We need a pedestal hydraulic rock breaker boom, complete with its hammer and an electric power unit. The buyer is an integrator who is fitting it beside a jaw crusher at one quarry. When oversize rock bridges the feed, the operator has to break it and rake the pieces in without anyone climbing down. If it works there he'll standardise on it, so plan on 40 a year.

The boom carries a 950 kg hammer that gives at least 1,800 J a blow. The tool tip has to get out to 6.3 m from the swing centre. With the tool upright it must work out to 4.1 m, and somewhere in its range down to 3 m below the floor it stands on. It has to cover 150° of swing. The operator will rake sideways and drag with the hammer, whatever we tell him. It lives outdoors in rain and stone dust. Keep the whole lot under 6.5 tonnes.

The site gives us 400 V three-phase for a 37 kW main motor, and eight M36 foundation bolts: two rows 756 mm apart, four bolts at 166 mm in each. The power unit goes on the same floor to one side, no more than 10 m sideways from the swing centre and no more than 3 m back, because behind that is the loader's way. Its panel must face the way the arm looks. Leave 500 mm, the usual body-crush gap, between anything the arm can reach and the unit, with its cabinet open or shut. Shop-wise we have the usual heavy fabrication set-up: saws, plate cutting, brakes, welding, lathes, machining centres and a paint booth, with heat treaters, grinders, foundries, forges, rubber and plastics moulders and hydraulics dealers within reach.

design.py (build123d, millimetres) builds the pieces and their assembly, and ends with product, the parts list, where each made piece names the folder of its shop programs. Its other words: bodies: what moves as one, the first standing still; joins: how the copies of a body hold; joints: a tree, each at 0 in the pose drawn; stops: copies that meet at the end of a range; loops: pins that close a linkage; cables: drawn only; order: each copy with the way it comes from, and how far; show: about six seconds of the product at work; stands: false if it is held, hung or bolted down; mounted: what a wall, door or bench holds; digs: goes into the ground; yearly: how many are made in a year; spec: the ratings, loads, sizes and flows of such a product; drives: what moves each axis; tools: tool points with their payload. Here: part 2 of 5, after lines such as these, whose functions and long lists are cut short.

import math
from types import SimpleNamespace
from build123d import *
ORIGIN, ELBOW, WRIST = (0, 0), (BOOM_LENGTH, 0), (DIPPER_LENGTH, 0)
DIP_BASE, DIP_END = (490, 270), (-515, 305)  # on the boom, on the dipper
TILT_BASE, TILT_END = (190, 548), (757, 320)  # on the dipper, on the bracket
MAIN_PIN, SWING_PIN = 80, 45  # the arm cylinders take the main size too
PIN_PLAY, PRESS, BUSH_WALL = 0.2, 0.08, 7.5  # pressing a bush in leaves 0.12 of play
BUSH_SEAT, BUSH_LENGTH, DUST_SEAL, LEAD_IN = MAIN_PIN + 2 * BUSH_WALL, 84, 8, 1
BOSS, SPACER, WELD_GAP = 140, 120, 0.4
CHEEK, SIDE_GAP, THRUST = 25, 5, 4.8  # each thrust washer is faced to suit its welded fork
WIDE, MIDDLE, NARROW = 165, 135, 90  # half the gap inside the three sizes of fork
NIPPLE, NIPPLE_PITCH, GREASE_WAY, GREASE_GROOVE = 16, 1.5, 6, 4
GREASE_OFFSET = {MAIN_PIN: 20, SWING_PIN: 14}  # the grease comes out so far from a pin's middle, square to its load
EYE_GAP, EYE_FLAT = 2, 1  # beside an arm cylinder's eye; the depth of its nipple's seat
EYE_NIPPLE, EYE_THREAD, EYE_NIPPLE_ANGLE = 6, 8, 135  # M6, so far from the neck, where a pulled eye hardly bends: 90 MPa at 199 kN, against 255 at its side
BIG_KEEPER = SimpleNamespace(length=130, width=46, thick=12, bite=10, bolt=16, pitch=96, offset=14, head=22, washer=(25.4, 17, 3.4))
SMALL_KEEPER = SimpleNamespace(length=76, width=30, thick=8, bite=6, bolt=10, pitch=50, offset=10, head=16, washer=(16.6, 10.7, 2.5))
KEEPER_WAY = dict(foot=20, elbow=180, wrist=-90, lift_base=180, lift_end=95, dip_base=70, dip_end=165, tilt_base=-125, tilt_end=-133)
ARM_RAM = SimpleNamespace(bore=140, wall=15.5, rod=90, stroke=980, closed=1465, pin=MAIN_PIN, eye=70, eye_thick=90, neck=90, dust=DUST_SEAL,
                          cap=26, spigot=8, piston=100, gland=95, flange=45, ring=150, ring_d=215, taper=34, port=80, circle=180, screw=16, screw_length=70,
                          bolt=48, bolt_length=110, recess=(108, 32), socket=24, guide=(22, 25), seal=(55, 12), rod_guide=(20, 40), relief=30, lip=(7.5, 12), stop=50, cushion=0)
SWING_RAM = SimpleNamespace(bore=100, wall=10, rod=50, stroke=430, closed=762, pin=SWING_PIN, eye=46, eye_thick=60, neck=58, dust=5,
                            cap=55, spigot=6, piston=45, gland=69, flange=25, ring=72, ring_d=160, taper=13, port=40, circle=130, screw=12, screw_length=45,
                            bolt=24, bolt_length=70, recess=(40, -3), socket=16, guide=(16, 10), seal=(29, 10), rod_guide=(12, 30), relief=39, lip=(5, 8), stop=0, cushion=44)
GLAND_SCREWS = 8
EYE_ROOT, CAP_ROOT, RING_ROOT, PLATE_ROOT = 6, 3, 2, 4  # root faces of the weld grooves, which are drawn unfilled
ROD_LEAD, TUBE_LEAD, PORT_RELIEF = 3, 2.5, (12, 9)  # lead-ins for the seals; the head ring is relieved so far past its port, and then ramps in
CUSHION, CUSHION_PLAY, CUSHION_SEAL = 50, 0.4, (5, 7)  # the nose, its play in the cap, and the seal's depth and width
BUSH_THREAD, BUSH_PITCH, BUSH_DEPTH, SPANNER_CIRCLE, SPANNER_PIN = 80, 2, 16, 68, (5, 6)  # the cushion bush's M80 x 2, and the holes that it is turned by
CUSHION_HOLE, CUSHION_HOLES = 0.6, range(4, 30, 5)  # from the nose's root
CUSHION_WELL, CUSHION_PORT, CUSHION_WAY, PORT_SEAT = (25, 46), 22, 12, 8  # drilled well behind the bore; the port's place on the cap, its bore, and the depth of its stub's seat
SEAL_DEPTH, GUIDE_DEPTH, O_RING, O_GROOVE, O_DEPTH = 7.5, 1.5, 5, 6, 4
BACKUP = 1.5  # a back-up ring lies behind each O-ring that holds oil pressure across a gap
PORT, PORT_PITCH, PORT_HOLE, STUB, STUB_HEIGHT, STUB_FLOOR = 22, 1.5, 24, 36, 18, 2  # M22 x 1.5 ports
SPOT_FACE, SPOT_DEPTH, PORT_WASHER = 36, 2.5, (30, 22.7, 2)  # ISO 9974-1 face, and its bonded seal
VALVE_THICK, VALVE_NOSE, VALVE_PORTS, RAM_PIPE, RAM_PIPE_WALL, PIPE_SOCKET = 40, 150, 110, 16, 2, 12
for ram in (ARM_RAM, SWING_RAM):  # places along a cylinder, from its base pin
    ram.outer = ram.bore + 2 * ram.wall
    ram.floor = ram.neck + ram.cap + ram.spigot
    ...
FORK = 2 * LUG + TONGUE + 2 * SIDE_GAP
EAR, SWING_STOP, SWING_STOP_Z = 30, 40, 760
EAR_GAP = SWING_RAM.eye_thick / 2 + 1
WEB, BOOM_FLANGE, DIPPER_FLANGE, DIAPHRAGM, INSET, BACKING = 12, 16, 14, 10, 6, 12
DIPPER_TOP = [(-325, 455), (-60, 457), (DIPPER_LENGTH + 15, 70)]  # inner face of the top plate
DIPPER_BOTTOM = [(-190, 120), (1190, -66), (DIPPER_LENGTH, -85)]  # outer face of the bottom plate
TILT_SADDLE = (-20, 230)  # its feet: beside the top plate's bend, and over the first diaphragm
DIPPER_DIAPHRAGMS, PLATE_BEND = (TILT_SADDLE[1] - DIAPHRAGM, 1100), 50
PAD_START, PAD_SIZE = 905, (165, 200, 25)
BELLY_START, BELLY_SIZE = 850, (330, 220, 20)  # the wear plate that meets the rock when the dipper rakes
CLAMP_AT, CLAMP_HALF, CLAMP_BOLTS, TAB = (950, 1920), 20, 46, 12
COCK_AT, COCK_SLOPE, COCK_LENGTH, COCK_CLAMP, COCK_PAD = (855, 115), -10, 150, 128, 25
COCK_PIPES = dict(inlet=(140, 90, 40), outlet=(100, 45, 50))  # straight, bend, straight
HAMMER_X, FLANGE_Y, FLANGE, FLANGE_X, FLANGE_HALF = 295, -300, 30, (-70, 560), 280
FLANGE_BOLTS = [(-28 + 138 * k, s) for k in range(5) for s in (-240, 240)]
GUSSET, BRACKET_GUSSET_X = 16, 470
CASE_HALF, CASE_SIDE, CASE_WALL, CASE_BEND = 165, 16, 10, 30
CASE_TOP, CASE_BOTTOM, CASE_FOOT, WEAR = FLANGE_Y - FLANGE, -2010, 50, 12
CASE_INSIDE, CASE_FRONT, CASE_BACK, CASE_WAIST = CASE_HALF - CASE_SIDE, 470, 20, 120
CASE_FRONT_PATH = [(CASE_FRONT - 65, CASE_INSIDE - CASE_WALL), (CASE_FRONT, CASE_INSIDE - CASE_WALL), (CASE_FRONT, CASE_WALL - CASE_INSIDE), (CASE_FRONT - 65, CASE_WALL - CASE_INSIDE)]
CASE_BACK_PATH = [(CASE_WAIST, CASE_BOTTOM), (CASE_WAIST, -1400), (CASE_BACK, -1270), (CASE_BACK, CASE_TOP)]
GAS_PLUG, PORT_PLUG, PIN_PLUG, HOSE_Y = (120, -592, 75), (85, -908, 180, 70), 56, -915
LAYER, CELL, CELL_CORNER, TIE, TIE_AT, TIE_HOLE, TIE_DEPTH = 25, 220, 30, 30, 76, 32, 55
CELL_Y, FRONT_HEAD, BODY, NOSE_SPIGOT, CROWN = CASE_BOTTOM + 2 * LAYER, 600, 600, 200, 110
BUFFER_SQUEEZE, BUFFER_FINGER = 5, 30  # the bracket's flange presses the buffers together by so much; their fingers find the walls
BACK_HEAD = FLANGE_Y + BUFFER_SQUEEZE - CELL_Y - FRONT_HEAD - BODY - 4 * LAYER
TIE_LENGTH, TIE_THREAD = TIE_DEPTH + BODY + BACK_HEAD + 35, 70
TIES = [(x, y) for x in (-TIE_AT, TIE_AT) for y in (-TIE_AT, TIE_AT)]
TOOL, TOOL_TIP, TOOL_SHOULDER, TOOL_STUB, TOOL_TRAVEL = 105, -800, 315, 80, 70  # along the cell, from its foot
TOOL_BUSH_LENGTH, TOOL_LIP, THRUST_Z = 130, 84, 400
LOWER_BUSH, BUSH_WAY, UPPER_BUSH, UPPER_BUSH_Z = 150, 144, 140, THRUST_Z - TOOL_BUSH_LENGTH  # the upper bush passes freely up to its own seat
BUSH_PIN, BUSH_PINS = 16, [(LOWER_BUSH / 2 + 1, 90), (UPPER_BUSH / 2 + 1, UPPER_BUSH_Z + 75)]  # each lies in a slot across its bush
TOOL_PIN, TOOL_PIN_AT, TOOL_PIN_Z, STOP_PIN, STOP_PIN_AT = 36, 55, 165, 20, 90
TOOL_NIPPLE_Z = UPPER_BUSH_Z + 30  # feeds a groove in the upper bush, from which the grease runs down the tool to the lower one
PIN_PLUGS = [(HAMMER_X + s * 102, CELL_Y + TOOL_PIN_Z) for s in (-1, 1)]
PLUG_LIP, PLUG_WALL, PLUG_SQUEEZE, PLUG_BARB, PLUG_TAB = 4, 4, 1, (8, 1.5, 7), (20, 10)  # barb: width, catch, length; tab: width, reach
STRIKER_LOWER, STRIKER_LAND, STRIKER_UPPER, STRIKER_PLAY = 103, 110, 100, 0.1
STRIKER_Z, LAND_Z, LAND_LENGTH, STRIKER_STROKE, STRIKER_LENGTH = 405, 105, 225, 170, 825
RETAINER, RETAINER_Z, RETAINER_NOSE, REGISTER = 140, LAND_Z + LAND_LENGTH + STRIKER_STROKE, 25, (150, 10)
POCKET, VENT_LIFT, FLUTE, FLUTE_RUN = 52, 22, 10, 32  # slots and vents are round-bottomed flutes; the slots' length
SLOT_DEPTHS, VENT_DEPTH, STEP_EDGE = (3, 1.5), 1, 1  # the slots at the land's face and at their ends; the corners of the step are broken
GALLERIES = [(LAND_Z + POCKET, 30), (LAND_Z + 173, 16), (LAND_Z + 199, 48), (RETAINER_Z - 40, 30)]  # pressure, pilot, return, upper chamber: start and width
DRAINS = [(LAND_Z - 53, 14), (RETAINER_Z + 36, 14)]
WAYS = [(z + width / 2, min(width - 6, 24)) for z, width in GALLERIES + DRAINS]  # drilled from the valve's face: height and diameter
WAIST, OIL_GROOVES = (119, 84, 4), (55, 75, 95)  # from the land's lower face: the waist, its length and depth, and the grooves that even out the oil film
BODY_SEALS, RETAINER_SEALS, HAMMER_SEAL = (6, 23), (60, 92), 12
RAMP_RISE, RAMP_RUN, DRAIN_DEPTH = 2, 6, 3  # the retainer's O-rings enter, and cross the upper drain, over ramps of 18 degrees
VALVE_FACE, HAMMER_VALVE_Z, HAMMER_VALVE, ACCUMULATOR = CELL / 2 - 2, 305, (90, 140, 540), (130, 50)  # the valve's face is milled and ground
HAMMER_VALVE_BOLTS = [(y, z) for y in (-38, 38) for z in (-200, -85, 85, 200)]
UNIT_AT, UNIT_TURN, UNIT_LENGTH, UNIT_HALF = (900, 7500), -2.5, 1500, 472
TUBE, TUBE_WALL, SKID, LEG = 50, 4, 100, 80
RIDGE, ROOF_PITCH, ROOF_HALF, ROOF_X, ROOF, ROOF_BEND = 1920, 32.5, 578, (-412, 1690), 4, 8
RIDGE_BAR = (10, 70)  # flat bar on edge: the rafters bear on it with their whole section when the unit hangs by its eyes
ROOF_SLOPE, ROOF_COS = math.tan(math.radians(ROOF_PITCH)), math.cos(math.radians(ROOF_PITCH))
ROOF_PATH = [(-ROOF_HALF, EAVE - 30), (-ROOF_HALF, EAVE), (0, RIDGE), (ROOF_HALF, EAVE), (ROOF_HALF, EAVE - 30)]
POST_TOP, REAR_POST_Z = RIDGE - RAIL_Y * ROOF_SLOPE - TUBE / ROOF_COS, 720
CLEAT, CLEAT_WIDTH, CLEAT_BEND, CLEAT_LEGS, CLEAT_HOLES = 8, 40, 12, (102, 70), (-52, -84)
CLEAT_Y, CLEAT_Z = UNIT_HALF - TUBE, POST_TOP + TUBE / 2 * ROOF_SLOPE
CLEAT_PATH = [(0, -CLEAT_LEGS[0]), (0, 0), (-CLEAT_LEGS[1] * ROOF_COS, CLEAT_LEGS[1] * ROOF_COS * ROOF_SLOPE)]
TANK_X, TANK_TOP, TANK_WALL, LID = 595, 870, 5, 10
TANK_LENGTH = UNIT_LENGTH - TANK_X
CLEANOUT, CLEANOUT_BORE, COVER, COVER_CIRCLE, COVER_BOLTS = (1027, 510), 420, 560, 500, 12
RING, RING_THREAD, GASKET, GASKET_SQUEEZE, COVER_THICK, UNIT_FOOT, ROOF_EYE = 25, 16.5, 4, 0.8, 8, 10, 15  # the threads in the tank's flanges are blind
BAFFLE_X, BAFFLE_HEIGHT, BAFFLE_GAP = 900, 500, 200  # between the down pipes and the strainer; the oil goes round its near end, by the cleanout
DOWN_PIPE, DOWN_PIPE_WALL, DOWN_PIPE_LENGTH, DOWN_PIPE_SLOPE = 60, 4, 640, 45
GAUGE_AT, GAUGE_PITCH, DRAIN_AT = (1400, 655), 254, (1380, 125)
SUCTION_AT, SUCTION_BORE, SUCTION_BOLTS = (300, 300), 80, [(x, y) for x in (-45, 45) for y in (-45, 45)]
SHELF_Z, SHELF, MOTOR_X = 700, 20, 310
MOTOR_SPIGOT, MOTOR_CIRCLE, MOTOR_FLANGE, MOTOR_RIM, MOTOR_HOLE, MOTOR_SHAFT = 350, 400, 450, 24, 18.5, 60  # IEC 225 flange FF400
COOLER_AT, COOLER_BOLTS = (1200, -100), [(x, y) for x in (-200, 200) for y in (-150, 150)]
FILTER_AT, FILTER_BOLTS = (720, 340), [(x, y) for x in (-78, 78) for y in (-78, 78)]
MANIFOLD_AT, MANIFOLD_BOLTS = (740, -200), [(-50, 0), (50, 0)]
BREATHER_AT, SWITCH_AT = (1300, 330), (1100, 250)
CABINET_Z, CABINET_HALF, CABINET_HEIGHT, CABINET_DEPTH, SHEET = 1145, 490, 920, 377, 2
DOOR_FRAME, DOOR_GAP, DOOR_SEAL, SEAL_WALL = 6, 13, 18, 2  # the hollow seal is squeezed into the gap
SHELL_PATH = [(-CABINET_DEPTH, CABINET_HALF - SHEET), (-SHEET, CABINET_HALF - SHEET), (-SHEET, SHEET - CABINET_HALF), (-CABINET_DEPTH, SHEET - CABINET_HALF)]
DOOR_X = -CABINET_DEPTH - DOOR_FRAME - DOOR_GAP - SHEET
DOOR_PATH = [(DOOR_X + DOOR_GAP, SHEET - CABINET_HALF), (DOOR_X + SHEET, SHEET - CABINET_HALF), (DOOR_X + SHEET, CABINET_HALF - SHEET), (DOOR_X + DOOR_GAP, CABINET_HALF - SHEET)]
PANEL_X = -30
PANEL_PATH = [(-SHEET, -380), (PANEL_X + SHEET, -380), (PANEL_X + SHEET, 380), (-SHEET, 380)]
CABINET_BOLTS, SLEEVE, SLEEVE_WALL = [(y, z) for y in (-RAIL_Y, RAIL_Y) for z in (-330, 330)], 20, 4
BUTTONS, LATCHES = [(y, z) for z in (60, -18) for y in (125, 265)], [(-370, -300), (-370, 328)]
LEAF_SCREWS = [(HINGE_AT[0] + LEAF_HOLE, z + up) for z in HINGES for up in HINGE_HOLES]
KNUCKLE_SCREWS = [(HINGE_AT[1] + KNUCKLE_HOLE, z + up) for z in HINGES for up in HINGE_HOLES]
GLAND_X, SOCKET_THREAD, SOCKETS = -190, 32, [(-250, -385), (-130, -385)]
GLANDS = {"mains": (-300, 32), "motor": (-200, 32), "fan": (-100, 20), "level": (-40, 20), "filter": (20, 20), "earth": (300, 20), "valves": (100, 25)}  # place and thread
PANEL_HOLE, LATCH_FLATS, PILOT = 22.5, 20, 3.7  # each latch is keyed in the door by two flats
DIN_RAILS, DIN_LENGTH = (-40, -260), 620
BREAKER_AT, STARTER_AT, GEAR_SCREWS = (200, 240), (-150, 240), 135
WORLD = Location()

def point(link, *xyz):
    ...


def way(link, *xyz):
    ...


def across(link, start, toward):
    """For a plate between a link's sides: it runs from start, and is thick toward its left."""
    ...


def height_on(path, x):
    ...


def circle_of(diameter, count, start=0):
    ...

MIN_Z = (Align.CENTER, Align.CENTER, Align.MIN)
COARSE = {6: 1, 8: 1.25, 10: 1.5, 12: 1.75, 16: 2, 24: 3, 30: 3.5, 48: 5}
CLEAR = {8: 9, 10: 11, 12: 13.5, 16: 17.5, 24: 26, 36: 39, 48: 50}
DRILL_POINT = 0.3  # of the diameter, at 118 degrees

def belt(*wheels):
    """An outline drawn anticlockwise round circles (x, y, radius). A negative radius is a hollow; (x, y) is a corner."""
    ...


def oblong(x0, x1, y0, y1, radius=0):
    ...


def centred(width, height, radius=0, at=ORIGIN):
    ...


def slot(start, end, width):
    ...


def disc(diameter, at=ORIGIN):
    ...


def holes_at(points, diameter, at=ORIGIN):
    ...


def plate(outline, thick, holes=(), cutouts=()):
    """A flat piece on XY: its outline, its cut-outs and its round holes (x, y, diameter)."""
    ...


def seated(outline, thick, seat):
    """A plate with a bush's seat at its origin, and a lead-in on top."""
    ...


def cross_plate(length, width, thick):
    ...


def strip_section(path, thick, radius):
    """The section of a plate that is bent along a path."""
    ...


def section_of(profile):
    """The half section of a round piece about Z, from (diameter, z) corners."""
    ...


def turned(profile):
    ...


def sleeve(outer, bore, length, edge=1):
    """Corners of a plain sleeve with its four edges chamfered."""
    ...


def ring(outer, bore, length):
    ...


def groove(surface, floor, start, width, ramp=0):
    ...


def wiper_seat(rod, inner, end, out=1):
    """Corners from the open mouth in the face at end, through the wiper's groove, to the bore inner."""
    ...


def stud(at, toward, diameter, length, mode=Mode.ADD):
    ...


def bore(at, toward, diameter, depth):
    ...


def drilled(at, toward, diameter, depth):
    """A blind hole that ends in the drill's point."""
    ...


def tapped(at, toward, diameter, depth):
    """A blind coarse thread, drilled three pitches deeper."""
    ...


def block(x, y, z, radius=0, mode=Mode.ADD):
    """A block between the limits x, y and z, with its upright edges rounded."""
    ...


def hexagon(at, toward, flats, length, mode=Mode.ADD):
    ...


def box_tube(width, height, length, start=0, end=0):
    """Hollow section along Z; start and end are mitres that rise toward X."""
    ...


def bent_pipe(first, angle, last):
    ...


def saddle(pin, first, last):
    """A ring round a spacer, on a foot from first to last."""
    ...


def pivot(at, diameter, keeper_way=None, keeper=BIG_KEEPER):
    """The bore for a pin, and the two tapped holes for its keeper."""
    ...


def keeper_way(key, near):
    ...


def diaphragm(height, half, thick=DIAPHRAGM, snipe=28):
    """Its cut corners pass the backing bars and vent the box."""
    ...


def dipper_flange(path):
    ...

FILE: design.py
def make_dipper_bottom():
    return dipper_flange(DIPPER_BOTTOM)


def dipper_floor(x):
    return height_on(DIPPER_BOTTOM, x) + DIPPER_FLANGE + 0.5


def dipper_diaphragm(x):
    return diaphragm(math.floor(5 * (height_on(DIPPER_TOP, x + DIAPHRAGM) - dipper_floor(x))) / 5, MIDDLE - WEB)


def make_deep_diaphragm():
    return dipper_diaphragm(DIPPER_DIAPHRAGMS[0])


def make_shallow_diaphragm():
    return dipper_diaphragm(DIPPER_DIAPHRAGMS[1])


HEEL_PLATE = [(DIPPER_BOTTOM[0][0] + 12, DIPPER_BOTTOM[0][1] + DIPPER_FLANGE + 4), (DIPPER_TOP[0][0] + 12, DIPPER_TOP[0][1])]


def make_heel_plate():
    return cross_plate(round(math.dist(*HEEL_PLATE)) - 0.5, 2 * (MIDDLE - WEB), DIAPHRAGM)


def make_heel_saddle():
    back = across(WORLD, *HEEL_PLATE) * Pos(Z=DIAPHRAGM)
    low, high = (point(back, x) for x in (10, math.dist(*HEEL_PLATE) - 10))
    return saddle(DIP_END, (low.X, low.Y), (high.X, high.Y))


def make_tilt_saddle():
    top = across(WORLD, *DIPPER_TOP[1:]) * Pos(Z=DIPPER_FLANGE)
    rear, front = (point(top, x - DIPPER_TOP[1][0]) for x in TILT_SADDLE)
    return saddle(TILT_BASE, (rear.X, rear.Y), (front.X, front.Y))


def heel_cheek(near):
    outline = belt((0, 0, 100), (490, 185, 28), (365, 380, -50), (*TILT_BASE, 110), (-185, 565, -55), (-400, 455, 85), (-595, 305, 95), (-350, 130, -85))
    holes = pivot(ORIGIN, BOSS + WELD_GAP) + pivot(TILT_BASE, MAIN_PIN, keeper_way("tilt_base", near)) + pivot(DIP_END, MAIN_PIN, keeper_way("dip_end", near))
    return plate(outline, CHEEK, holes, [slot((-255, 375), (205, 285), 68)])


def make_near_heel_cheek():
    return heel_cheek(True)


def make_far_heel_cheek():
    return heel_cheek(False)


def make_dipper_pad():
    return cross_plate(*PAD_SIZE)


def make_belly_plate():
    return cross_plate(*BELLY_SIZE)


def make_clamp_pad():
    return plate(centred(44, 90, 5), COCK_PAD, holes_at([(0, -CLAMP_BOLTS / 2), (0, CLAMP_BOLTS / 2)], 8))


def make_inlet_pipe():
    return bent_pipe(*COCK_PIPES["inlet"])


def make_outlet_pipe():
    return bent_pipe(*COCK_PIPES["outlet"])


# ================================================================ hammer bracket
DECK_Y = FLANGE_Y + FLANGE
HORN_WEB, HORN_HEEL = [(515, DECK_Y + 8), (665, 135)], (-45, -211)


def flange_outline():
    return oblong(*FLANGE_X, -FLANGE_HALF, FLANGE_HALF, 35)


def make_bracket_flange():
    return plate(flange_outline(), FLANGE, holes_at(FLANGE_BOLTS, CLEAR[24]))


def horn(near):
    """Its heel runs on under the wrist, between the cheeks, to the flange's last bolts."""
    outline = belt((HORN_HEEL[0], DECK_Y), (530, DECK_Y), (760, -67, -150), (*TILT_END, 100), HORN_HEEL)
    return plate(outline, CHEEK, pivot(TILT_END, MAIN_PIN, keeper_way("tilt_end", near)))


def make_near_horn():
    return horn(True)


def make_far_horn():
    return horn(False)


def make_horn_web():
    return cross_plate(round(math.dist(*HORN_WEB)), 2 * NARROW, GUSSET)


def make_wrist_cheek():
    return plate(belt((-55, DECK_Y), (BRACKET_GUSSET_X, DECK_Y), (BRACKET_GUSSET_X, -110), (0, 0, 132)), CHEEK, pivot(ORIGIN, MAIN_PIN))


def make_near_wrist_ring():
    return plate(disc(240), CHEEK, pivot(ORIGIN, MAIN_PIN, KEEPER_WAY["wrist"]))


def make_far_wrist_ring():
    return plate(disc(240), CHEEK, pivot(ORIGIN, MAIN_PIN))


def gusset(reach, height):
    """X away from the wall, Y away from the flange."""
    return plate(belt((15, 0), (reach, 0), (reach, 20), (16, height), (0, height), (0, 15)), GUSSET)


def make_bracket_gusset():
    return gusset(150, 220)


# ================================================================ hammer housing
def make_case_flange():
    return plate(flange_outline(), FLANGE, holes_at(FLANGE_BOLTS, CLEAR[24]), [oblong(CASE_BACK, CASE_FRONT, CASE_WALL - CASE_INSIDE, CASE_INSIDE - CASE_WALL, CASE_BEND)])


def make_case_side():
    front, back, waist = CASE_FRONT - CASE_BEND, CASE_BACK - 50, CASE_WAIST - 25
    outline = belt((30, CASE_BOTTOM), (front, CASE_BOTTOM), (front, CASE_TOP), (back, CASE_TOP), (back + 70, -1250, 70), (waist - 110, -1440, -110), (waist - 60, -1860, -60))
    x, y, length, width = PORT_PLUG
    return plate(outline, CASE_SIDE, [GAS_PLUG, *holes_at(PIN_PLUGS, PIN_PLUG)], [centred(width, length, 25, (x, y))])


def make_case_front():
    with BuildPart() as part:
        extrude(strip_section(CASE_FRONT_PATH, CASE_WALL, CASE_BEND), amount=(CASE_TOP - CASE_BOTTOM) / 2, both=True)
        for s in (-1, 1):  # for a drift on the tool pins
            bore((CASE_FRONT, s * TOOL_PIN_AT, CELL_Y + TOOL_PIN_Z - (CASE_TOP + CASE_BOTTOM) / 2), (1, 0, 0), 20, CASE_WALL)
    return part.part


def make_case_back():
    with BuildPart() as part:
        extrude(strip_section(CASE_BACK_PATH, CASE_WALL, CASE_BEND), amount=CASE_INSIDE, both=True)
        with BuildSketch(Plane.YZ.offset(CASE_BACK)):
            with Locations((HOSE_Y, 0)):
                RectangleRounded(200, 190, 30)  # way for the hoses
        extrude(amount=-CASE_WALL, mode=Mode.SUBTRACT)
        for y, z, d in [(TOOL_PIN_Z, s * TOOL_PIN_AT, 44) for s in (-1, 1)] + [(TOOL_NIPPLE_Z, 0, 60)]:  # for the tool pins and the grease gun
            bore((CASE_WAIST, CELL_Y + y, z), (-1, 0, 0), d, CASE_WALL)
    return part.part


def make_case_foot():
    return plate(oblong(20, 508, -CASE_HALF - 24, CASE_HALF + 24, 45), CASE_FOOT, [(HAMMER_X, 0, 130)])


def make_side_wear_plate():
    return plate(belt((42, CASE_BOTTOM), (CASE_FRONT - 42, CASE_BOTTOM), (CASE_FRONT - 42, -1865), (300, -1865), (260, -1905), (220, -1865), (107, -1865)), WEAR)


def make_front_wear_plate():
    return plate(oblong(-95, 95, 0, 145), WEAR)


def make_side_gusset():
    return gusset(100, 255)


def make_front_gusset():
    return gusset(72, 260)


def make_long_gusset():
    return gusset(60, 770)


def plug(width, height, radius, grip=0):
    """For an opening in the housing's side, Z outward: a lip with a tab to peel it out by, a hollow skirt, and two barbs that catch behind the wall."""
    def outline(grow):
        return disc(width + 2 * grow) if 2 * radius == width else centred(width + 2 * grow, height + 2 * grow, radius + grow)

    (barb, catch, length), edge = PLUG_BARB, height / 2
    hook = belt((edge - 3, 0), (edge - 3, -CASE_SIDE - length), (edge - 1.5, -CASE_SIDE - length), (edge + catch, -CASE_SIDE - 1.5), (edge + catch, -CASE_SIDE - 0.5), (edge - 0.3, -CASE_SIDE), (edge - 0.3, 0))
    with BuildPart() as part:
        with BuildSketch():
            add(outline(PLUG_LIP))
            add(centred(2 * (PLUG_LIP + PLUG_TAB[1]), PLUG_TAB[0], 5, (width / 2, 0)))
        extrude(amount=PLUG_LIP)
        with BuildSketch():
            add(outline(PLUG_SQUEEZE / 2))
            add(outline(PLUG_SQUEEZE / 2 - PLUG_WALL), mode=Mode.SUBTRACT)
        extrude(amount=2 - CASE_SIDE)
        for turn in (0, 180):
            extrude(Rot(Z=turn) * (Plane.YZ * hook), amount=barb / 2, both=True)
        if grip:
            hexagon((0, 0, PLUG_LIP), (0, 0, 1), grip, PLUG_LIP)
    return part.part


def make_gas_plug():
    return plug(GAS_PLUG[2], GAS_PLUG[2], GAS_PLUG[2] / 2, grip=55)


def make_pin_plug():
    return plug(PIN_PLUG, PIN_PLUG, PIN_PLUG / 2)


def make_port_plug():
    return plug(PORT_PLUG[3], PORT_PLUG[2], 25)


# ================================================================ hammer cell
def cavity(back):
    """The inside of the housing about the tool's line, with 0.5 of play."""
    half = CASE_INSIDE - CASE_WALL - 0.5
    return oblong(back - HAMMER_X + 0.5, CASE_FRONT - HAMMER_X - 0.5, -half, half, CASE_BEND)


def buffer(back, hole):
    """A pad of the cell's section, free to bulge into its hole and all round; about 10 kN a mm for each pair."""
    walls = cavity(back).bounding_box()
    with BuildPart() as part:
        with BuildSketch():
            add(centred(CELL, CELL, CELL_CORNER))
            add(oblong(walls.min.X, walls.max.X, -BUFFER_FINGER / 2, BUFFER_FINGER / 2, 5))
            add(centred(BUFFER_FINGER, walls.size.Y, 5, (CELL / 2 + 5, 0)))
            Circle(hole / 2, mode=Mode.SUBTRACT)
        extrude(amount=LAYER)
    return part.part


def make_lower_buffer():
    return buffer(CASE_WAIST, TOOL + 30)


def make_upper_buffer():
    return buffer(CASE_BACK, CROWN)


def make_lower_guide():
    return plate(cavity(CASE_WAIST), LAYER, [(0, 0, NOSE_SPIGOT + 1)])


def make_upper_guide():
    return plate(cavity(CASE_BACK), LAYER, [(0, 0, CROWN + 1), *holes_at(TIES, 56)])


FRONT_HEAD_BORE = [(LOWER_BUSH + 3, 0), (LOWER_BUSH, 1.5), (LOWER_BUSH, TOOL_BUSH_LENGTH), (BUSH_WAY, TOOL_BUSH_LENGTH), (BUSH_WAY, UPPER_BUSH_Z - 4), (UPPER_BUSH, UPPER_BUSH_Z),
                   (UPPER_BUSH, THRUST_Z), (112, THRUST_Z), (112, FRONT_HEAD - REGISTER[1] - 1), (REGISTER[0], FRONT_HEAD - REGISTER[1] - 1), (REGISTER[0], FRONT_HEAD - 1), (REGISTER[0] + 2, FRONT_HEAD)]
BODY_BORE = [*wiper_seat(STRIKER_LOWER, STRIKER_LOWER, -REGISTER[1], -1),
             *[c for z in BODY_SEALS for c in groove(STRIKER_LOWER, STRIKER_LOWER + 2 * SEAL_DEPTH, z, HAMMER_SEAL)], *groove(STRIKER_LOWER, STRIKER_LOWER + 8, *DRAINS[0]),
             (STRIKER_LOWER, LAND_Z - STEP_EDGE), (STRIKER_LOWER + 2 * STEP_EDGE, LAND_Z), (STRIKER_LAND - STEP_EDGE, LAND_Z), (STRIKER_LAND, LAND_Z + STEP_EDGE / 2),
             *[c for z, w in GALLERIES for c in groove(STRIKER_LAND, STRIKER_LAND + 20, z, w)], (STRIKER_LAND, RETAINER_Z), (RETAINER, RETAINER_Z),
             *groove(RETAINER, RETAINER + 2 * DRAIN_DEPTH, *DRAINS[1], ramp=DRAIN_DEPTH * RAMP_RUN / RAMP_RISE), (RETAINER, BODY - RAMP_RUN), (RETAINER + 2 * RAMP_RISE, BODY)]
GAS_CHAMBER = [(RETAINER + 2 * RAMP_RISE, 0), (RETAINER, RAMP_RUN), (RETAINER, RETAINER_NOSE), (110, RETAINER_NOSE), (110, 270), (0, 270 + 110 * DRILL_POINT)]
GAS_PORT_Z, GAS_SEAT = GAS_PLUG[1] - CELL_Y - FRONT_HEAD - BODY, CELL / 2 - SPOT_DEPTH


def make_front_head():
    with BuildPart() as part:
        extrude(Pos(Z=2 * LAYER) * centred(CELL, CELL, CELL_CORNER), amount=FRONT_HEAD - 2 * LAYER)
        stud((0, 0, 0), (0, 0, 1), NOSE_SPIGOT, 2 * LAYER)
        revolve(section_of([(0, 0), *FRONT_HEAD_BORE, (0, FRONT_HEAD)]), Axis.Z, mode=Mode.SUBTRACT)
        for s in (-1, 1):
            bore((CELL / 2, s * TOOL_PIN_AT, TOOL_PIN_Z), (-1, 0, 0), TOOL_PIN, CELL)
            bore((s * STOP_PIN_AT, CELL / 2, TOOL_PIN_Z), (0, -1, 0), STOP_PIN, CELL)
        for x, z in BUSH_PINS:
            bore((x, CELL / 2, z), (0, -1, 0), BUSH_PIN, CELL)
        for x, y in TIES:
            tapped((x, y, FRONT_HEAD), (0, 0, -1), TIE, TIE_DEPTH + 6)
        bore((-CELL / 2, 0, TOOL_NIPPLE_Z), (1, 0, 0), NIPPLE, 14)
        bore((-CELL / 2, 0, TOOL_NIPPLE_Z), (1, 0, 0), NIPPLE - NIPPLE_PITCH, CELL / 2)
    return part.part


def make_hammer_body():
    with BuildPart() as part:
        extrude(centred(CELL, CELL, CELL_CORNER), amount=BODY)
        stud((0, 0, 0), (0, 0, -1), REGISTER[0] - 0.1, REGISTER[1])
        revolve(section_of([(0, -REGISTER[1]), *BODY_BORE, (0, BODY)]), Axis.Z, mode=Mode.SUBTRACT)
        for x, y in TIES:
            bore((x, y, 0), (0, 0, 1), TIE_HOLE, BODY)
        block((-CELL, -VALVE_FACE), (-CELL, CELL), (0, BODY), mode=Mode.SUBTRACT)
        for z, size in WAYS:
            bore((-VALVE_FACE, 0, z), (1, 0, 0), size, VALVE_FACE)
        for y, z in HAMMER_VALVE_BOLTS:
            tapped((-VALVE_FACE, y, HAMMER_VALVE_Z + z), (1, 0, 0), 16, 24)
    return part.part


def make_back_head():
    with BuildPart() as part:
        extrude(centred(CELL, CELL, CELL_CORNER), amount=BACK_HEAD)
        stud((0, 0, BACK_HEAD), (0, 0, 1), CROWN, 2 * LAYER)
        revolve(section_of([(0, 0), *GAS_CHAMBER]), Axis.Z, mode=Mode.SUBTRACT)
        for x, y in TIES:
            bore((x, y, 0), (0, 0, 1), TIE_HOLE, BACK_HEAD)
        bore((-CELL / 2, 0, GAS_PORT_Z), (1, 0, 0), PORT, CELL / 2)
        bore((-CELL / 2, 0, GAS_PORT_Z), (1, 0, 0), SPOT_FACE, SPOT_DEPTH)
    return part.part


STRIKER_FITS = [d - STRIKER_PLAY for d in (STRIKER_LOWER, STRIKER_LAND, STRIKER_UPPER)]
LAND_START = FRONT_HEAD + LAND_Z - STRIKER_Z
# The floor of a slot and of a vent: radius and height at each end.
FLUTES = [[(STRIKER_FITS[1] / 2 - depth, LAND_START + z) for depth, z in zip(SLOT_DEPTHS, (0, FLUTE_RUN))],
          [(STRIKER_FITS[0] / 2 - VENT_DEPTH, LAND_START - z) for z in (0, LAND_Z - sum(DRAINS[0]) + VENT_LIFT)]]


def striker_profile():
    (lower, land, upper), (start, length, deep), low, high, edge = STRIKER_FITS, WAIST, LAND_START, LAND_START + LAND_LENGTH, STEP_EDGE
    return [(0, 0), (lower - 8, 0), (lower, 12), (lower, low - edge / 2), (lower + edge, low), (land - 2 * edge, low), (land, low + edge),
            *[c for z in OIL_GROOVES for c in groove(land, land - 2, low + z, 3)], *groove(land, land - 2 * deep, low + start + deep, length - 2 * deep, ramp=deep), (land, high),
            (upper + edge, high), (upper, high + edge / 2), (upper, STRIKER_LENGTH - 8), (upper - 6, STRIKER_LENGTH), (0, STRIKER_LENGTH)]


def flute(start, end):
    """A round-bottomed groove with round ends, between two centres."""
    line = Vector(end) - Vector(start)
    half = slot(ORIGIN, (line.length, 0), FLUTE).split(Plane.XZ, Keep.TOP)
    revolve(Plane(origin=start, x_dir=line, z_dir=(1, 0, 0)) * half, Axis(start, line), mode=Mode.SUBTRACT)


def make_striker():
    """The hammer's piston; the waist between its lands switches the pilot gallery. Its flutes lie in opposite pairs, so the oil doesn't press it sideways."""
    with BuildPart() as part:
        revolve(section_of(striker_profile()), Axis.Z)
        for floor in FLUTES:
            for s in (-1, 1):
                flute(*[(0, s * (radius + FLUTE / 2), z) for radius, z in floor])
    return part.part


RETAINER_LENGTH = BODY + RETAINER_NOSE - RETAINER_Z
RETAINER_RINGS = (16, 70, RETAINER_LENGTH - 12)  # against the upper chamber, the drained oil, and the gas in the back head
RETAINER_DRAIN = (DRAINS[1][0] - RETAINER_Z, DRAINS[1][1])


def retainer_profile():
    outer = RETAINER - 0.1
    inside = groove(STRIKER_UPPER, STRIKER_UPPER + 8, *RETAINER_DRAIN) + [c for z in RETAINER_SEALS for c in groove(STRIKER_UPPER, STRIKER_UPPER + 2 * SEAL_DEPTH, z, HAMMER_SEAL)]
    rings = [c for z, more in zip(RETAINER_RINGS, (BACKUP, 0, 0)) for c in groove(outer, RETAINER - 2 * O_DEPTH, z - O_GROOVE / 2, O_GROOVE + more)]
    corners = sleeve(outer, STRIKER_UPPER, RETAINER_LENGTH)
    return [*corners[:4], *rings, *corners[4:], *reversed(inside)]


def make_seal_retainer():
    with BuildPart() as part:
        revolve(section_of(retainer_profile()), Axis.Z)
        for s in (-1, 1):
            bore((0, 0, RETAINER_DRAIN[0] + RETAINER_DRAIN[1] / 2), (s, 0, 0), RETAINER_DRAIN[1] - 6, RETAINER)
    return part.part


TOOL_LIP_Z, TOOL_GREASE_Z = TOOL_SHOULDER + TOOL_TRAVEL - UPPER_BUSH_Z, TOOL_NIPPLE_Z - UPPER_BUSH_Z
LOWER_BUSH_PROFILE = sleeve(LOWER_BUSH + PRESS, TOOL, TOOL_BUSH_LENGTH, 2)
UPPER_BUSH_PROFILE = [*sleeve(UPPER_BUSH + PRESS, TOOL, TOOL_BUSH_LENGTH, 2)[:6], (TOOL_LIP, TOOL_BUSH_LENGTH), (TOOL_LIP, TOOL_LIP_Z), (TOOL, TOOL_LIP_Z),
                      *reversed(groove(TOOL, TOOL + 4, TOOL_GREASE_Z - 5, 10))]
BUSH_SLOTS = [(x - BUSH_PIN / 2 - 0.2, z - foot - BUSH_PIN / 2 - 0.3, z - foot + BUSH_PIN / 2 + 0.3) for (x, z), foot in zip(BUSH_PINS, (0, UPPER_BUSH_Z))]  # floor, start, end


def tool_bush(profile, floor, start, end, greased=False):
    with BuildPart() as part:
        revolve(section_of(profile), Axis.Z)
        block((floor, CELL), (-CELL, CELL), (start, end), mode=Mode.SUBTRACT)
        if greased:
            bore((0, 0, TOOL_GREASE_Z), (-1, 0, 0), GREASE_WAY, CELL)
    return part.part


def make_lower_tool_bush():
    return tool_bush(LOWER_BUSH_PROFILE, *BUSH_SLOTS[0])


def make_upper_tool_bush():
    """Its lip takes the boom's thrust from the tool's shoulder."""
    return tool_bush(UPPER_BUSH_PROFILE, *BUSH_SLOTS[1], greased=True)


def make_tool_pin():
    d, length = TOOL_PIN - 0.4, 2 * STOP_PIN_AT - STOP_PIN - 1
    return turned([(0, 0), (d - 4, 0), (d, 2), (d, length - 2), (d - 4, length), (0, length)])


def make_through_bolt():
    with BuildPart() as part:
        Cylinder(TIE / 2, TIE_LENGTH, align=MIN_Z)
    return part.part


# ================================================================ pins and bushes
def keeper_of(diameter):
    return SMALL_KEEPER if diameter == SWING_PIN else BIG_KEEPER


def pin_profile(diameter, grip):
    d, head = diameter - PIN_PLAY, keeper_of(diameter).head
    return [(0, -grip), (d - 4, -grip), (d, 5 - grip), (d, head - 2), (d - 4, head), (0, head)]


def grease_depth(diameter, grip):
    return keeper_of(diameter).head + grip / 2 - GREASE_OFFSET[diameter] + 4


def pin(diameter, grip, greased=True):
    """The head stands out of the fork at z = 0, slotted for the keeper. An arm cylinder's pins are solid."""
    keeper = keeper_of(diameter)
    with BuildPart() as part:
        revolve(section_of(pin_profile(diameter, grip)), Axis.Z)
        block((diameter / 2 - keeper.bite, diameter), (-diameter, diameter), (-0.2, keeper.thick + 0.3), mode=Mode.SUBTRACT)
        if greased:
            bore((0, 0, keeper.head), (0, 0, -1), NIPPLE, 14)
            drilled((0, 0, keeper.head), (0, 0, -1), NIPPLE - NIPPLE_PITCH, grease_depth(diameter, grip))
            bore((0, 0, GREASE_OFFSET[diameter] - grip / 2), (0, 1, 0), GREASE_WAY, diameter)
    return part.part


def make_main_pin():
    return pin(MAIN_PIN, 2 * (WIDE + CHEEK))


def make_long_pin():
    return pin(MAIN_PIN, 2 * (WIDE + CHEEK), greased=False)


def make_king_pin():
    return pin(MAIN_PIN, FORK)


def make_middle_pin():
    return pin(MAIN_PIN, 2 * (MIDDLE + CHEEK), greased=False)


def make_short_pin():
    return pin(MAIN_PIN, 2 * (NARROW + CHEEK), greased=False)


def make_swing_pin():
    return pin(SWING_PIN, 2 * (EAR_GAP + EAR))


def keeper_plate(k):
    """About the line of its bolts."""
    edge = 0.2 - k.bite - k.offset
    return plate(oblong(edge, edge + k.width, -k.length / 2, k.length / 2, 6), k.thick, holes_at([(0, -k.pitch / 2), (0, k.pitch / 2)], CLEAR[k.bolt]))


def make_keeper():
    return keeper_plate(BIG_KEEPER)


def make_small_keeper():
    return keeper_plate(SMALL_KEEPER)


def bush_profile(diameter, length, width):
    """With two grease grooves, which the pin feeds."""
    grooves = [c for s in (-1, 1) for c in groove(diameter, diameter + 3, (length - width) / 2 + s * GREASE_OFFSET[diameter], width)]
    return [*sleeve(diameter + 2 * BUSH_WALL + PRESS, diameter, length), *reversed(grooves)]


def arm_bush_profile():
    """The eye's nipple feeds a groove outside, and a hole leads on to one inside."""
    outer, start = BUSH_SEAT + PRESS, (ARM_RAM.bush - GREASE_WAY) / 2
    corners = sleeve(outer, MAIN_PIN, ARM_RAM.bush)
    return [*corners[:4], *groove(outer, BUSH_SEAT - 2, start, GREASE_WAY), *corners[4:], *reversed(groove(MAIN_PIN, MAIN_PIN + 3, start, GREASE_WAY))]


def make_pivot_bush():
    return turned(bush_profile(MAIN_PIN, BUSH_LENGTH, GREASE_WAY))


def make_arm_eye_bush():
    with BuildPart() as part:
        revolve(section_of(arm_bush_profile()), Axis.Z)
        bore((0, 0, ARM_RAM.bush / 2), (0, 1, 0), GREASE_GROOVE, BUSH_SEAT)
    return part.part


def make_swing_eye_bush():
    return turned(bush_profile(SWING_PIN, SWING_RAM.bush, GREASE_GROOVE))


def make_thrust_washer():
    return ring(BOSS - 10, MAIN_PIN + 0.5, THRUST)


# ================================================================ cylinders
EYE_NIPPLE_AT = Rot(Z=EYE_NIPPLE_ANGLE) * Pos(ARM_RAM.eye - EYE_FLAT) * Rot(Y=90)


def eye(r):
    """Its neck is cut to a double bevel, and welded right through over the rod's whole section."""
    outline = belt((0, 0, r.eye), (r.neck, -EYE_ROOT / 2), (r.neck, EYE_ROOT / 2))
    if r is ARM_RAM:
        outline = outline.split(Plane(EYE_NIPPLE_AT), Keep.BOTTOM)
    return seated(outline, r.eye_thick, r.pin + 2 * BUSH_WALL)


SPANNER_HOLES = circle_of(SPANNER_CIRCLE, 2)
BUSH_CORE = BUSH_DEPTH + 2 * BUSH_PITCH


def bush_cone(diameter):
    """The height of the cushion bush's seat, below the cap's floor."""
    return -BUSH_CORE - DRILL_POINT * (BUSH_THREAD - BUSH_PITCH - diameter)


def cap_profile(r):
    """Bevelled for a full weld to the barrel, which its spigot backs."""
    bevel, spigot, top = r.wall - CAP_ROOT, r.bore - 0.1, r.cap + r.spigot
    outside = [(0, 0), (r.outer - 10, 0), (r.outer, 5), (r.outer, r.cap - bevel), (r.outer - 2 * bevel, r.cap), (spigot, r.cap), (spigot, top - 1), (spigot - 2, top)]
    if not r.cushion:
        return [*outside, (0, top)]
    wide, floor, (well, depth) = CUSHION + CUSHION_PLAY, top - r.cushion - 1, CUSHION_WELL
    return [*outside, (wide, top), (wide, floor), (well, floor), (well, top - depth), (0, top - depth - DRILL_POINT * well)]

def cap(r):
    with BuildPart() as part:
        revolve(section_of(cap_profile(r)), Axis.Z)
        if r.cushion:
            drilled((0, r.outer / 2, CUSHION_PORT), (0, -1, 0), PORT_HOLE, PORT_SEAT)
            bore((0, 0, CUSHION_PORT), (0, 1, 0), CUSHION_WAY, r.outer)
            bore((0, 0, r.cap + r.spigot), (0, 0, -1), BUSH_THREAD, BUSH_DEPTH)
            drilled((0, 0, r.cap + r.spigot), (0, 0, -1), BUSH_THREAD - BUSH_PITCH, BUSH_CORE)
    return part.part


def barrel(r):
    """The piston's seal stays on this one honed bore over the whole stroke."""
    with BuildPart() as part:
        revolve(section_of([(r.bore, 0), (r.outer, 0), (r.outer, r.tube), (r.bore + 2 * TUBE_LEAD, r.tube), (r.bore, r.tube - TUBE_LEAD)]), Axis.Z)
        if not r.cushion:
            bore((0, 0, r.base_port - r.neck - r.cap), (0, 1, 0), PORT_HOLE, r.outer)
    return part.part


def head_ring_profile(r):
    """Bevelled for a butt weld right through the barrel's wall, made on a mandrel with a TIG root.

    It is relieved from there to beyond the port, so that the piston's seal goes in without touching the root bead or the port's edge.
    """
    wide, ramp = r.bore + 2 * TUBE_LEAD, r.ring - r.port + PORT_RELIEF[0]
    root = wide + 2 * RING_ROOT
    return [(wide, 0), (root, 0), (r.outer, (r.outer - root) / 2), (r.ring_d, r.taper), (r.ring_d, r.ring - 1), (r.ring_d - 2, r.ring),
            (r.bore + 3, r.ring), (r.bore, r.ring - 4), (r.bore, ramp + PORT_RELIEF[1]), (wide, ramp)]


def gland_screws(r):
    return circle_of(r.circle, GLAND_SCREWS, 180 / GLAND_SCREWS)


def head_ring(r):
    with BuildPart() as part:
        revolve(section_of(head_ring_profile(r)), Axis.Z)
        bore((0, 0, r.ring - r.port), (0, 1, 0), PORT, r.ring_d)
        bore((0, r.spot_face, r.ring - r.port), (0, 1, 0), SPOT_FACE, 2 * SPOT_DEPTH)
        for x, y in gland_screws(r):
            tapped((x, y, r.ring), (0, 0, -1), r.screw, r.screw_length - r.flange + 4)
    return part.part


def gland_profile(r):
    """Its nose is relieved for the oil; O-ring and back-up ring outside; guide ring, rod seal and wiper inside."""
    spigot, inner, end = r.bore - 0.1, r.rod + 0.6, r.gland + r.flange
    grooves = groove(inner, r.rod + 2 * GUIDE_DEPTH, *r.rod_guide) + groove(inner, r.rod + 2 * r.lip[0], *r.rod_seal)
    return [(inner, 0), (r.bore - 14, 0), (r.bore - 14, r.relief), (spigot - 3, r.relief), (spigot, r.relief + 3), *groove(spigot, r.bore - 2 * O_DEPTH, r.o_ring, O_GROOVE + BACKUP), (spigot, r.gland),
            (r.ring_d, r.gland), (r.ring_d, end - 3), (r.ring_d - 6, end), *wiper_seat(r.rod, inner, end), *reversed(grooves)]


def gland(r):
    with BuildPart() as part:
        revolve(section_of(gland_profile(r)), Axis.Z)
        with Locations(*[(x, y, r.gland + r.flange) for x, y in gland_screws(r)]):
            Hole(CLEAR[r.screw] / 2)
    return part.part


def piston_profile(r):
    """Guide ring and seal outside; an O-ring in the rod's socket shuts the way through the bolt hole. An arm piston's skirt, clear of the rod, stops it short of the gland."""
    outer, (recess, depth), socket = r.bore - 0.6, r.recess, r.rod + 0.05
    nose = [(recess, -r.cushion), (CUSHION - 3, -r.cushion), (CUSHION, 4 - r.cushion), (CUSHION, 0)] if r.cushion else [(recess, 0)]
    end = r.piston + r.stop
    skirt = [(r.bore - 18, r.piston), (r.bore - 18, end - 1), (r.bore - 20, end), (socket + 4, end), (socket + 2, end - 1)] if r.stop else []
    return [*nose, (r.bore - 8, 0), (r.bore - 8, 14), (outer, 14), *groove(outer, r.bore - 2 * GUIDE_DEPTH, *r.guide), *groove(outer, r.bore - 2 * SEAL_DEPTH, *r.seal),
            (outer, r.piston - 1), (outer - 2, r.piston), *skirt, (socket + 2, r.piston), (socket, r.piston - 1), *reversed(groove(socket, r.rod + 2 * O_DEPTH, r.rod_ring, O_GROOVE)),
            (socket, r.piston - r.socket), (CLEAR[r.bolt], r.piston - r.socket), (CLEAR[r.bolt], depth), (recess, depth)]


def piston(r):
    with BuildPart() as part:
        revolve(section_of(piston_profile(r)), Axis.Z)
        if r.cushion:
            for z in CUSHION_HOLES:
                bore((0, 0, -z), (0, 1, 0), CUSHION_HOLE, CUSHION)
    return part.part


def rod_thread(r):
    return r.bolt_length - (r.piston - r.socket - r.recess[1]) + 2 * COARSE[r.bolt]


def rod(r):
    """Too long for the lathe, so a bolt holds the piston in place of a threaded end and locknut."""
    with BuildPart() as part:
        Cylinder(r.rod / 2, r.rod_length, align=MIN_Z)
        chamfer(part.edges().filter_by(GeomType.CIRCLE), ROD_LEAD)
        tapped((0, 0, 0), (0, 0, 1), r.bolt, rod_thread(r))
    return part.part


def ram_pipe(r):
    return ring(RAM_PIPE, RAM_PIPE - 2 * RAM_PIPE_WALL, r.pipe)


def make_arm_eye():
    with BuildPart() as part:
        add(eye(ARM_RAM))
        seat = Pos(Z=ARM_RAM.eye_thick / 2) * EYE_NIPPLE_AT
        bore(seat.position, way(seat, 0, 0, -1), EYE_NIPPLE, EYE_THREAD)
        bore(seat.position, way(seat, 0, 0, -1), EYE_NIPPLE - COARSE[EYE_NIPPLE], ARM_RAM.eye / 2)
    return part.part


def make_arm_cap():
    return cap(ARM_RAM)


def make_arm_barrel():
    return barrel(ARM_RAM)


def make_arm_head_ring():
    return head_ring(ARM_RAM)


def make_arm_gland():
    return gland(ARM_RAM)


def make_arm_piston():
    return piston(ARM_RAM)


def make_arm_rod():
    return rod(ARM_RAM)


def make_arm_ram_pipe():
    return ram_pipe(ARM_RAM)


def make_swing_eye():
    return eye(SWING_RAM)


def make_swing_cap():
    return cap(SWING_RAM)


def make_swing_barrel():
    return barrel(SWING_RAM)


def make_swing_head_ring():
    return head_ring(SWING_RAM)


def make_swing_gland():
    return gland(SWING_RAM)


def make_swing_piston():
    return piston(SWING_RAM)


def make_swing_rod():
    return rod(SWING_RAM)


def make_swing_ram_pipe():
    return ram_pipe(SWING_RAM)


def cushion_bush_profile():
    """From its face, flush with the cap's floor; its coned back seats in the cap."""
    wide, pilot, tail = CUSHION + CUSHION_PLAY, BUSH_THREAD - BUSH_PITCH - 0.5, CUSHION + 8
    seat = groove(wide, CUSHION + 2 * CUSHION_SEAL[0], -sum(CUSHION_SEAL), CUSHION_SEAL[1])
    return [(wide + 4, 0), (pilot, 0), (BUSH_THREAD, -1), (BUSH_THREAD, 3 - BUSH_DEPTH), (pilot, 2 - BUSH_DEPTH), (pilot, bush_cone(pilot)), (tail, bush_cone(tail)), (wide, bush_cone(tail)), *seat, (wide, -2)]


def make_cushion_bush():
    """Takes its seal on the bench, and is screwed in and out through the barrel with a long pin spanner."""
    with BuildPart() as part:
        revolve(section_of(cushion_bush_profile()), Axis.Z)
        for x, y in SPANNER_HOLES:
            drilled((x, y, 0), (0, 0, -1), *SPANNER_PIN)
    return part.part


def make_port_stub():
    return turned([(PORT - PORT_PITCH, -4), (PORT_HOLE - 0.2, -4), (PORT_HOLE - 0.2, 0), (STUB, 0), (STUB, STUB_HEIGHT - 1), (STUB - 2, STUB_HEIGHT), (PORT, STUB_HEIGHT), (PORT, STUB_FLOOR), (PORT - PORT_PITCH, STUB_FLOOR)])


# ================================================================ power unit
def make_skid_rail():
    return box_tube(TUBE, SKID, UNIT_LENGTH)


def make_skid_cross():
    return box_tube(TUBE, SKID, 2 * (UNIT_HALF - TUBE))


def make_skid_cap():
    return plate(centred(TUBE, SKID, 2 * TUBE_WALL), TUBE_WALL)


def roof_post(foot):
    with BuildPart() as part:
        add(box_tube(TUBE, TUBE, POST_TOP - foot, end=ROOF_PITCH))
        for z in CLEAT_HOLES:
            bore((-TUBE / 2, 0, CLEAT_Z + z - foot), (1, 0, 0), SLEEVE + WELD_GAP, TUBE)
    return part.part


def make_front_post():
    with BuildPart() as part:
        add(roof_post(SKID))
        for z in {z for _, z in CABINET_BOLTS}:
            bore((0, -TUBE / 2, CABINET_Z + z - SKID), (0, 1, 0), SLEEVE + WELD_GAP, TUBE)
    return part.part


def make_crush_sleeve():
    return ring(SLEEVE, SLEEVE - 2 * SLEEVE_WALL, TUBE)


def make_rear_post():
    return roof_post(REAR_POST_Z)


def make_shelf_leg():
    return box_tube(TUBE, LEG, SHELF_Z - SKID)


def make_shelf_rail():
    return box_tube(TUBE, TUBE, TANK_X - TUBE)


def make_eave_rail():
    return box_tube(TUBE, TUBE, UNIT_LENGTH - TUBE)


def make_ridge_rail():
    with BuildPart() as part:
        Box(*RIDGE_BAR, UNIT_LENGTH + TUBE, align=MIN_Z)
    return part.part


def make_rafter():
    return box_tube(TUBE, TUBE, (UNIT_HALF - RIDGE_BAR[0] / 2) / ROOF_COS, -ROOF_PITCH, -ROOF_PITCH)


def make_roof():
    with BuildPart() as part:
        extrude(strip_section(ROOF_PATH, ROOF, ROOF_BEND), amount=(ROOF_X[1] - ROOF_X[0]) / 2, both=True)
    return part.part


def make_roof_cleat():
    with BuildPart() as part:
        extrude(strip_section(CLEAT_PATH, CLEAT, CLEAT_BEND), amount=CLEAT_WIDTH / 2, both=True)
        for z in CLEAT_HOLES:
            bore((0, z, 0), (-1, 0, 0), CLEAR[10], CLEAT)
    return part.part


def make_roof_eye():
    foot = -60 * ROOF_SLOPE
    return plate(belt((-60, foot), (0, 0), (60, foot), (45, 85, 15), (-45, 85, 15)), ROOF_EYE, [(0, 50, 45)])


def tank_side(holes=()):
    return plate(oblong(TANK_X, UNIT_LENGTH, SKID, TANK_TOP), TANK_WALL, holes)


def make_tank_near_wall():
    gauge = holes_at([(0, -GAUGE_PITCH / 2), (0, GAUGE_PITCH / 2)], CLEAR[12], GAUGE_AT)
    return tank_side([(*CLEANOUT, CLEANOUT_BORE), (*DRAIN_AT, PORT_HOLE), *gauge])


def make_tank_far_wall():
    return tank_side()


def tank_end(holes=()):
    return plate(oblong(TANK_WALL - UNIT_HALF, UNIT_HALF - TANK_WALL, SKID, TANK_TOP), TANK_WALL, holes)


def make_tank_front():
    return tank_end([(*SUCTION_AT, SUCTION_BORE)])


def make_tank_rear():
    return tank_end()


def make_tank_floor():
    return cross_plate(TANK_LENGTH - 2 * TANK_WALL, 2 * (UNIT_HALF - TANK_WALL), TANK_WALL)


def make_tank_baffle():
    return plate(oblong(BAFFLE_GAP - UNIT_HALF, UNIT_HALF - TANK_WALL, 0, BAFFLE_HEIGHT), TANK_WALL)


def make_tank_lid():
    bolts = holes_at(COOLER_BOLTS, 10, COOLER_AT) + holes_at(FILTER_BOLTS, 10, FILTER_AT) + holes_at(MANIFOLD_BOLTS, 10, MANIFOLD_AT)
    return plate(oblong(TANK_X, UNIT_LENGTH, -UNIT_HALF, UNIT_HALF), LID, [*bolts, (*FILTER_AT, 50), (*MANIFOLD_AT, 25), *holes_at((BREATHER_AT, SWITCH_AT), PORT_HOLE)])


def make_down_pipe():
    """Leads returning oil under the surface and away from the strainer."""
    with BuildPart() as part:
        with BuildSketch():
            Circle(DOWN_PIPE / 2)
            Circle(DOWN_PIPE / 2 - DOWN_PIPE_WALL, mode=Mode.SUBTRACT)
        extrude(amount=DOWN_PIPE_LENGTH + DOWN_PIPE)
        split(bisect_by=Plane((0, 0, DOWN_PIPE_LENGTH), z_dir=(-math.tan(math.radians(DOWN_PIPE_SLOPE)), 0, 1)), keep=Keep.BOTTOM)
    return part.part


COVER_HOLES, MOTOR_HOLES = circle_of(COVER_CIRCLE, COVER_BOLTS, 15), circle_of(MOTOR_CIRCLE, 8, 22.5)


def tank_flange(outline, opening, bolts=()):
    with BuildPart() as part:
        add(plate(outline, RING, [(0, 0, opening)]))
        for x, y in bolts:
            tapped((x, y, RING), (0, 0, -1), 10, RING_THREAD)
    return part.part


def cleanout_ring(bolts=()):
    return tank_flange(disc(COVER), CLEANOUT_BORE, bolts)


def suction_flange(bolts=()):
    return tank_flange(centred(130, 130, 15), SUCTION_BORE, bolts)


def make_cleanout_ring():
    return cleanout_ring(COVER_HOLES)


def make_cleanout_gasket():
    return plate(disc(COVER), GASKET, holes_at(COVER_HOLES, CLEAR[10]) + [(0, 0, CLEANOUT_BORE)])


def make_cleanout_cover():
    return plate(disc(COVER), COVER_THICK, holes_at(COVER_HOLES, CLEAR[10]))


def make_suction_flange():
    return suction_flange(SUCTION_BOLTS)


def make_motor_shelf():
    holes = [(MOTOR_X, 0, MOTOR_SPIGOT + 1), *holes_at(MOTOR_HOLES, CLEAR[16], (MOTOR_X, 0))]
    x, y = TUBE + 2, UNIT_HALF - TUBE - 2
    outline = belt((0, -y), (x, -y), (x, 10 - UNIT_HALF), (TANK_X, 10 - UNIT_HALF), (TANK_X, UNIT_HALF - 10), (x, UNIT_HALF - 10), (x, y), (0, y))
    return plate(outline, SHELF, holes, [centred(300, 110, 30, (380, -320))])


def make_cabinet_shell():
    with BuildPart() as part:
        extrude(strip_section(SHELL_PATH, SHEET, SHEET), amount=CABINET_HEIGHT / 2, both=True)
        for y, z in CABINET_BOLTS:
            bore((0, y, z), (-1, 0, 0), CLEAR[10], SHEET)
        for x, z, d in holes_at(SOCKETS, SOCKET_THREAD + 0.5) + holes_at(LEAF_SCREWS, PILOT):
            bore((x, CABINET_HALF, z), (0, -1, 0), d, SHEET)
    return part.part


def cabinet_end(holes=()):
    x, y = -2 * SHEET, CABINET_HALF - 2 * SHEET
    return plate(belt((-CABINET_DEPTH, -y - SHEET), (x, -y, SHEET), (x, y, SHEET), (-CABINET_DEPTH, y + SHEET)), SHEET, holes)


def make_cabinet_top():
    return cabinet_end()


def make_cabinet_floor():
    return cabinet_end([(GLAND_X, y, size + 0.5) for y, size in GLANDS.values()])


def make_door_frame():
    """The door's seal lies on its front, and the latches' cams catch behind it."""
    return plate(centred(2 * CABINET_HALF, CABINET_HEIGHT), DOOR_FRAME, cutouts=[oblong(LATCHES[0][0] - 35, CABINET_HALF - 55, 50 - CABINET_HEIGHT / 2, CABINET_HEIGHT / 2 - 50, 10)])


def make_cabinet_door():
    with BuildPart() as part:
        extrude(strip_section(DOOR_PATH, SHEET, SHEET), amount=CABINET_HEIGHT / 2, both=True)
        for y, z, d in holes_at(BUTTONS, PANEL_HOLE) + holes_at(KNUCKLE_SCREWS, PILOT):
            bore((DOOR_X, y, z), (1, 0, 0), d, SHEET)
        with BuildSketch(Plane.YZ.offset(DOOR_X)):
            with Locations(*LATCHES):
                Circle(PANEL_HOLE / 2)
                Rectangle(LATCH_FLATS + 0.3, 2 * PANEL_HOLE, mode=Mode.INTERSECT)
        extrude(amount=SHEET, mode=Mode.SUBTRACT)
    return part.part


PANEL_SCREWS = [(s * (DIN_LENGTH / 2 - 15), z) for z in DIN_RAILS for s in (-1, 1)] + [(y, z + s * GEAR_SCREWS) for y, z in (BREAKER_AT, STARTER_AT) for s in (-1, 1)]


def make_mounting_panel():
    with BuildPart() as part:
        extrude(strip_section(PANEL_PATH, SHEET, SHEET), amount=410, both=True)
        for y, z in PANEL_SCREWS:
            bore((PANEL_X, y, z), (1, 0, 0), PILOT, SHEET)
    return part.part
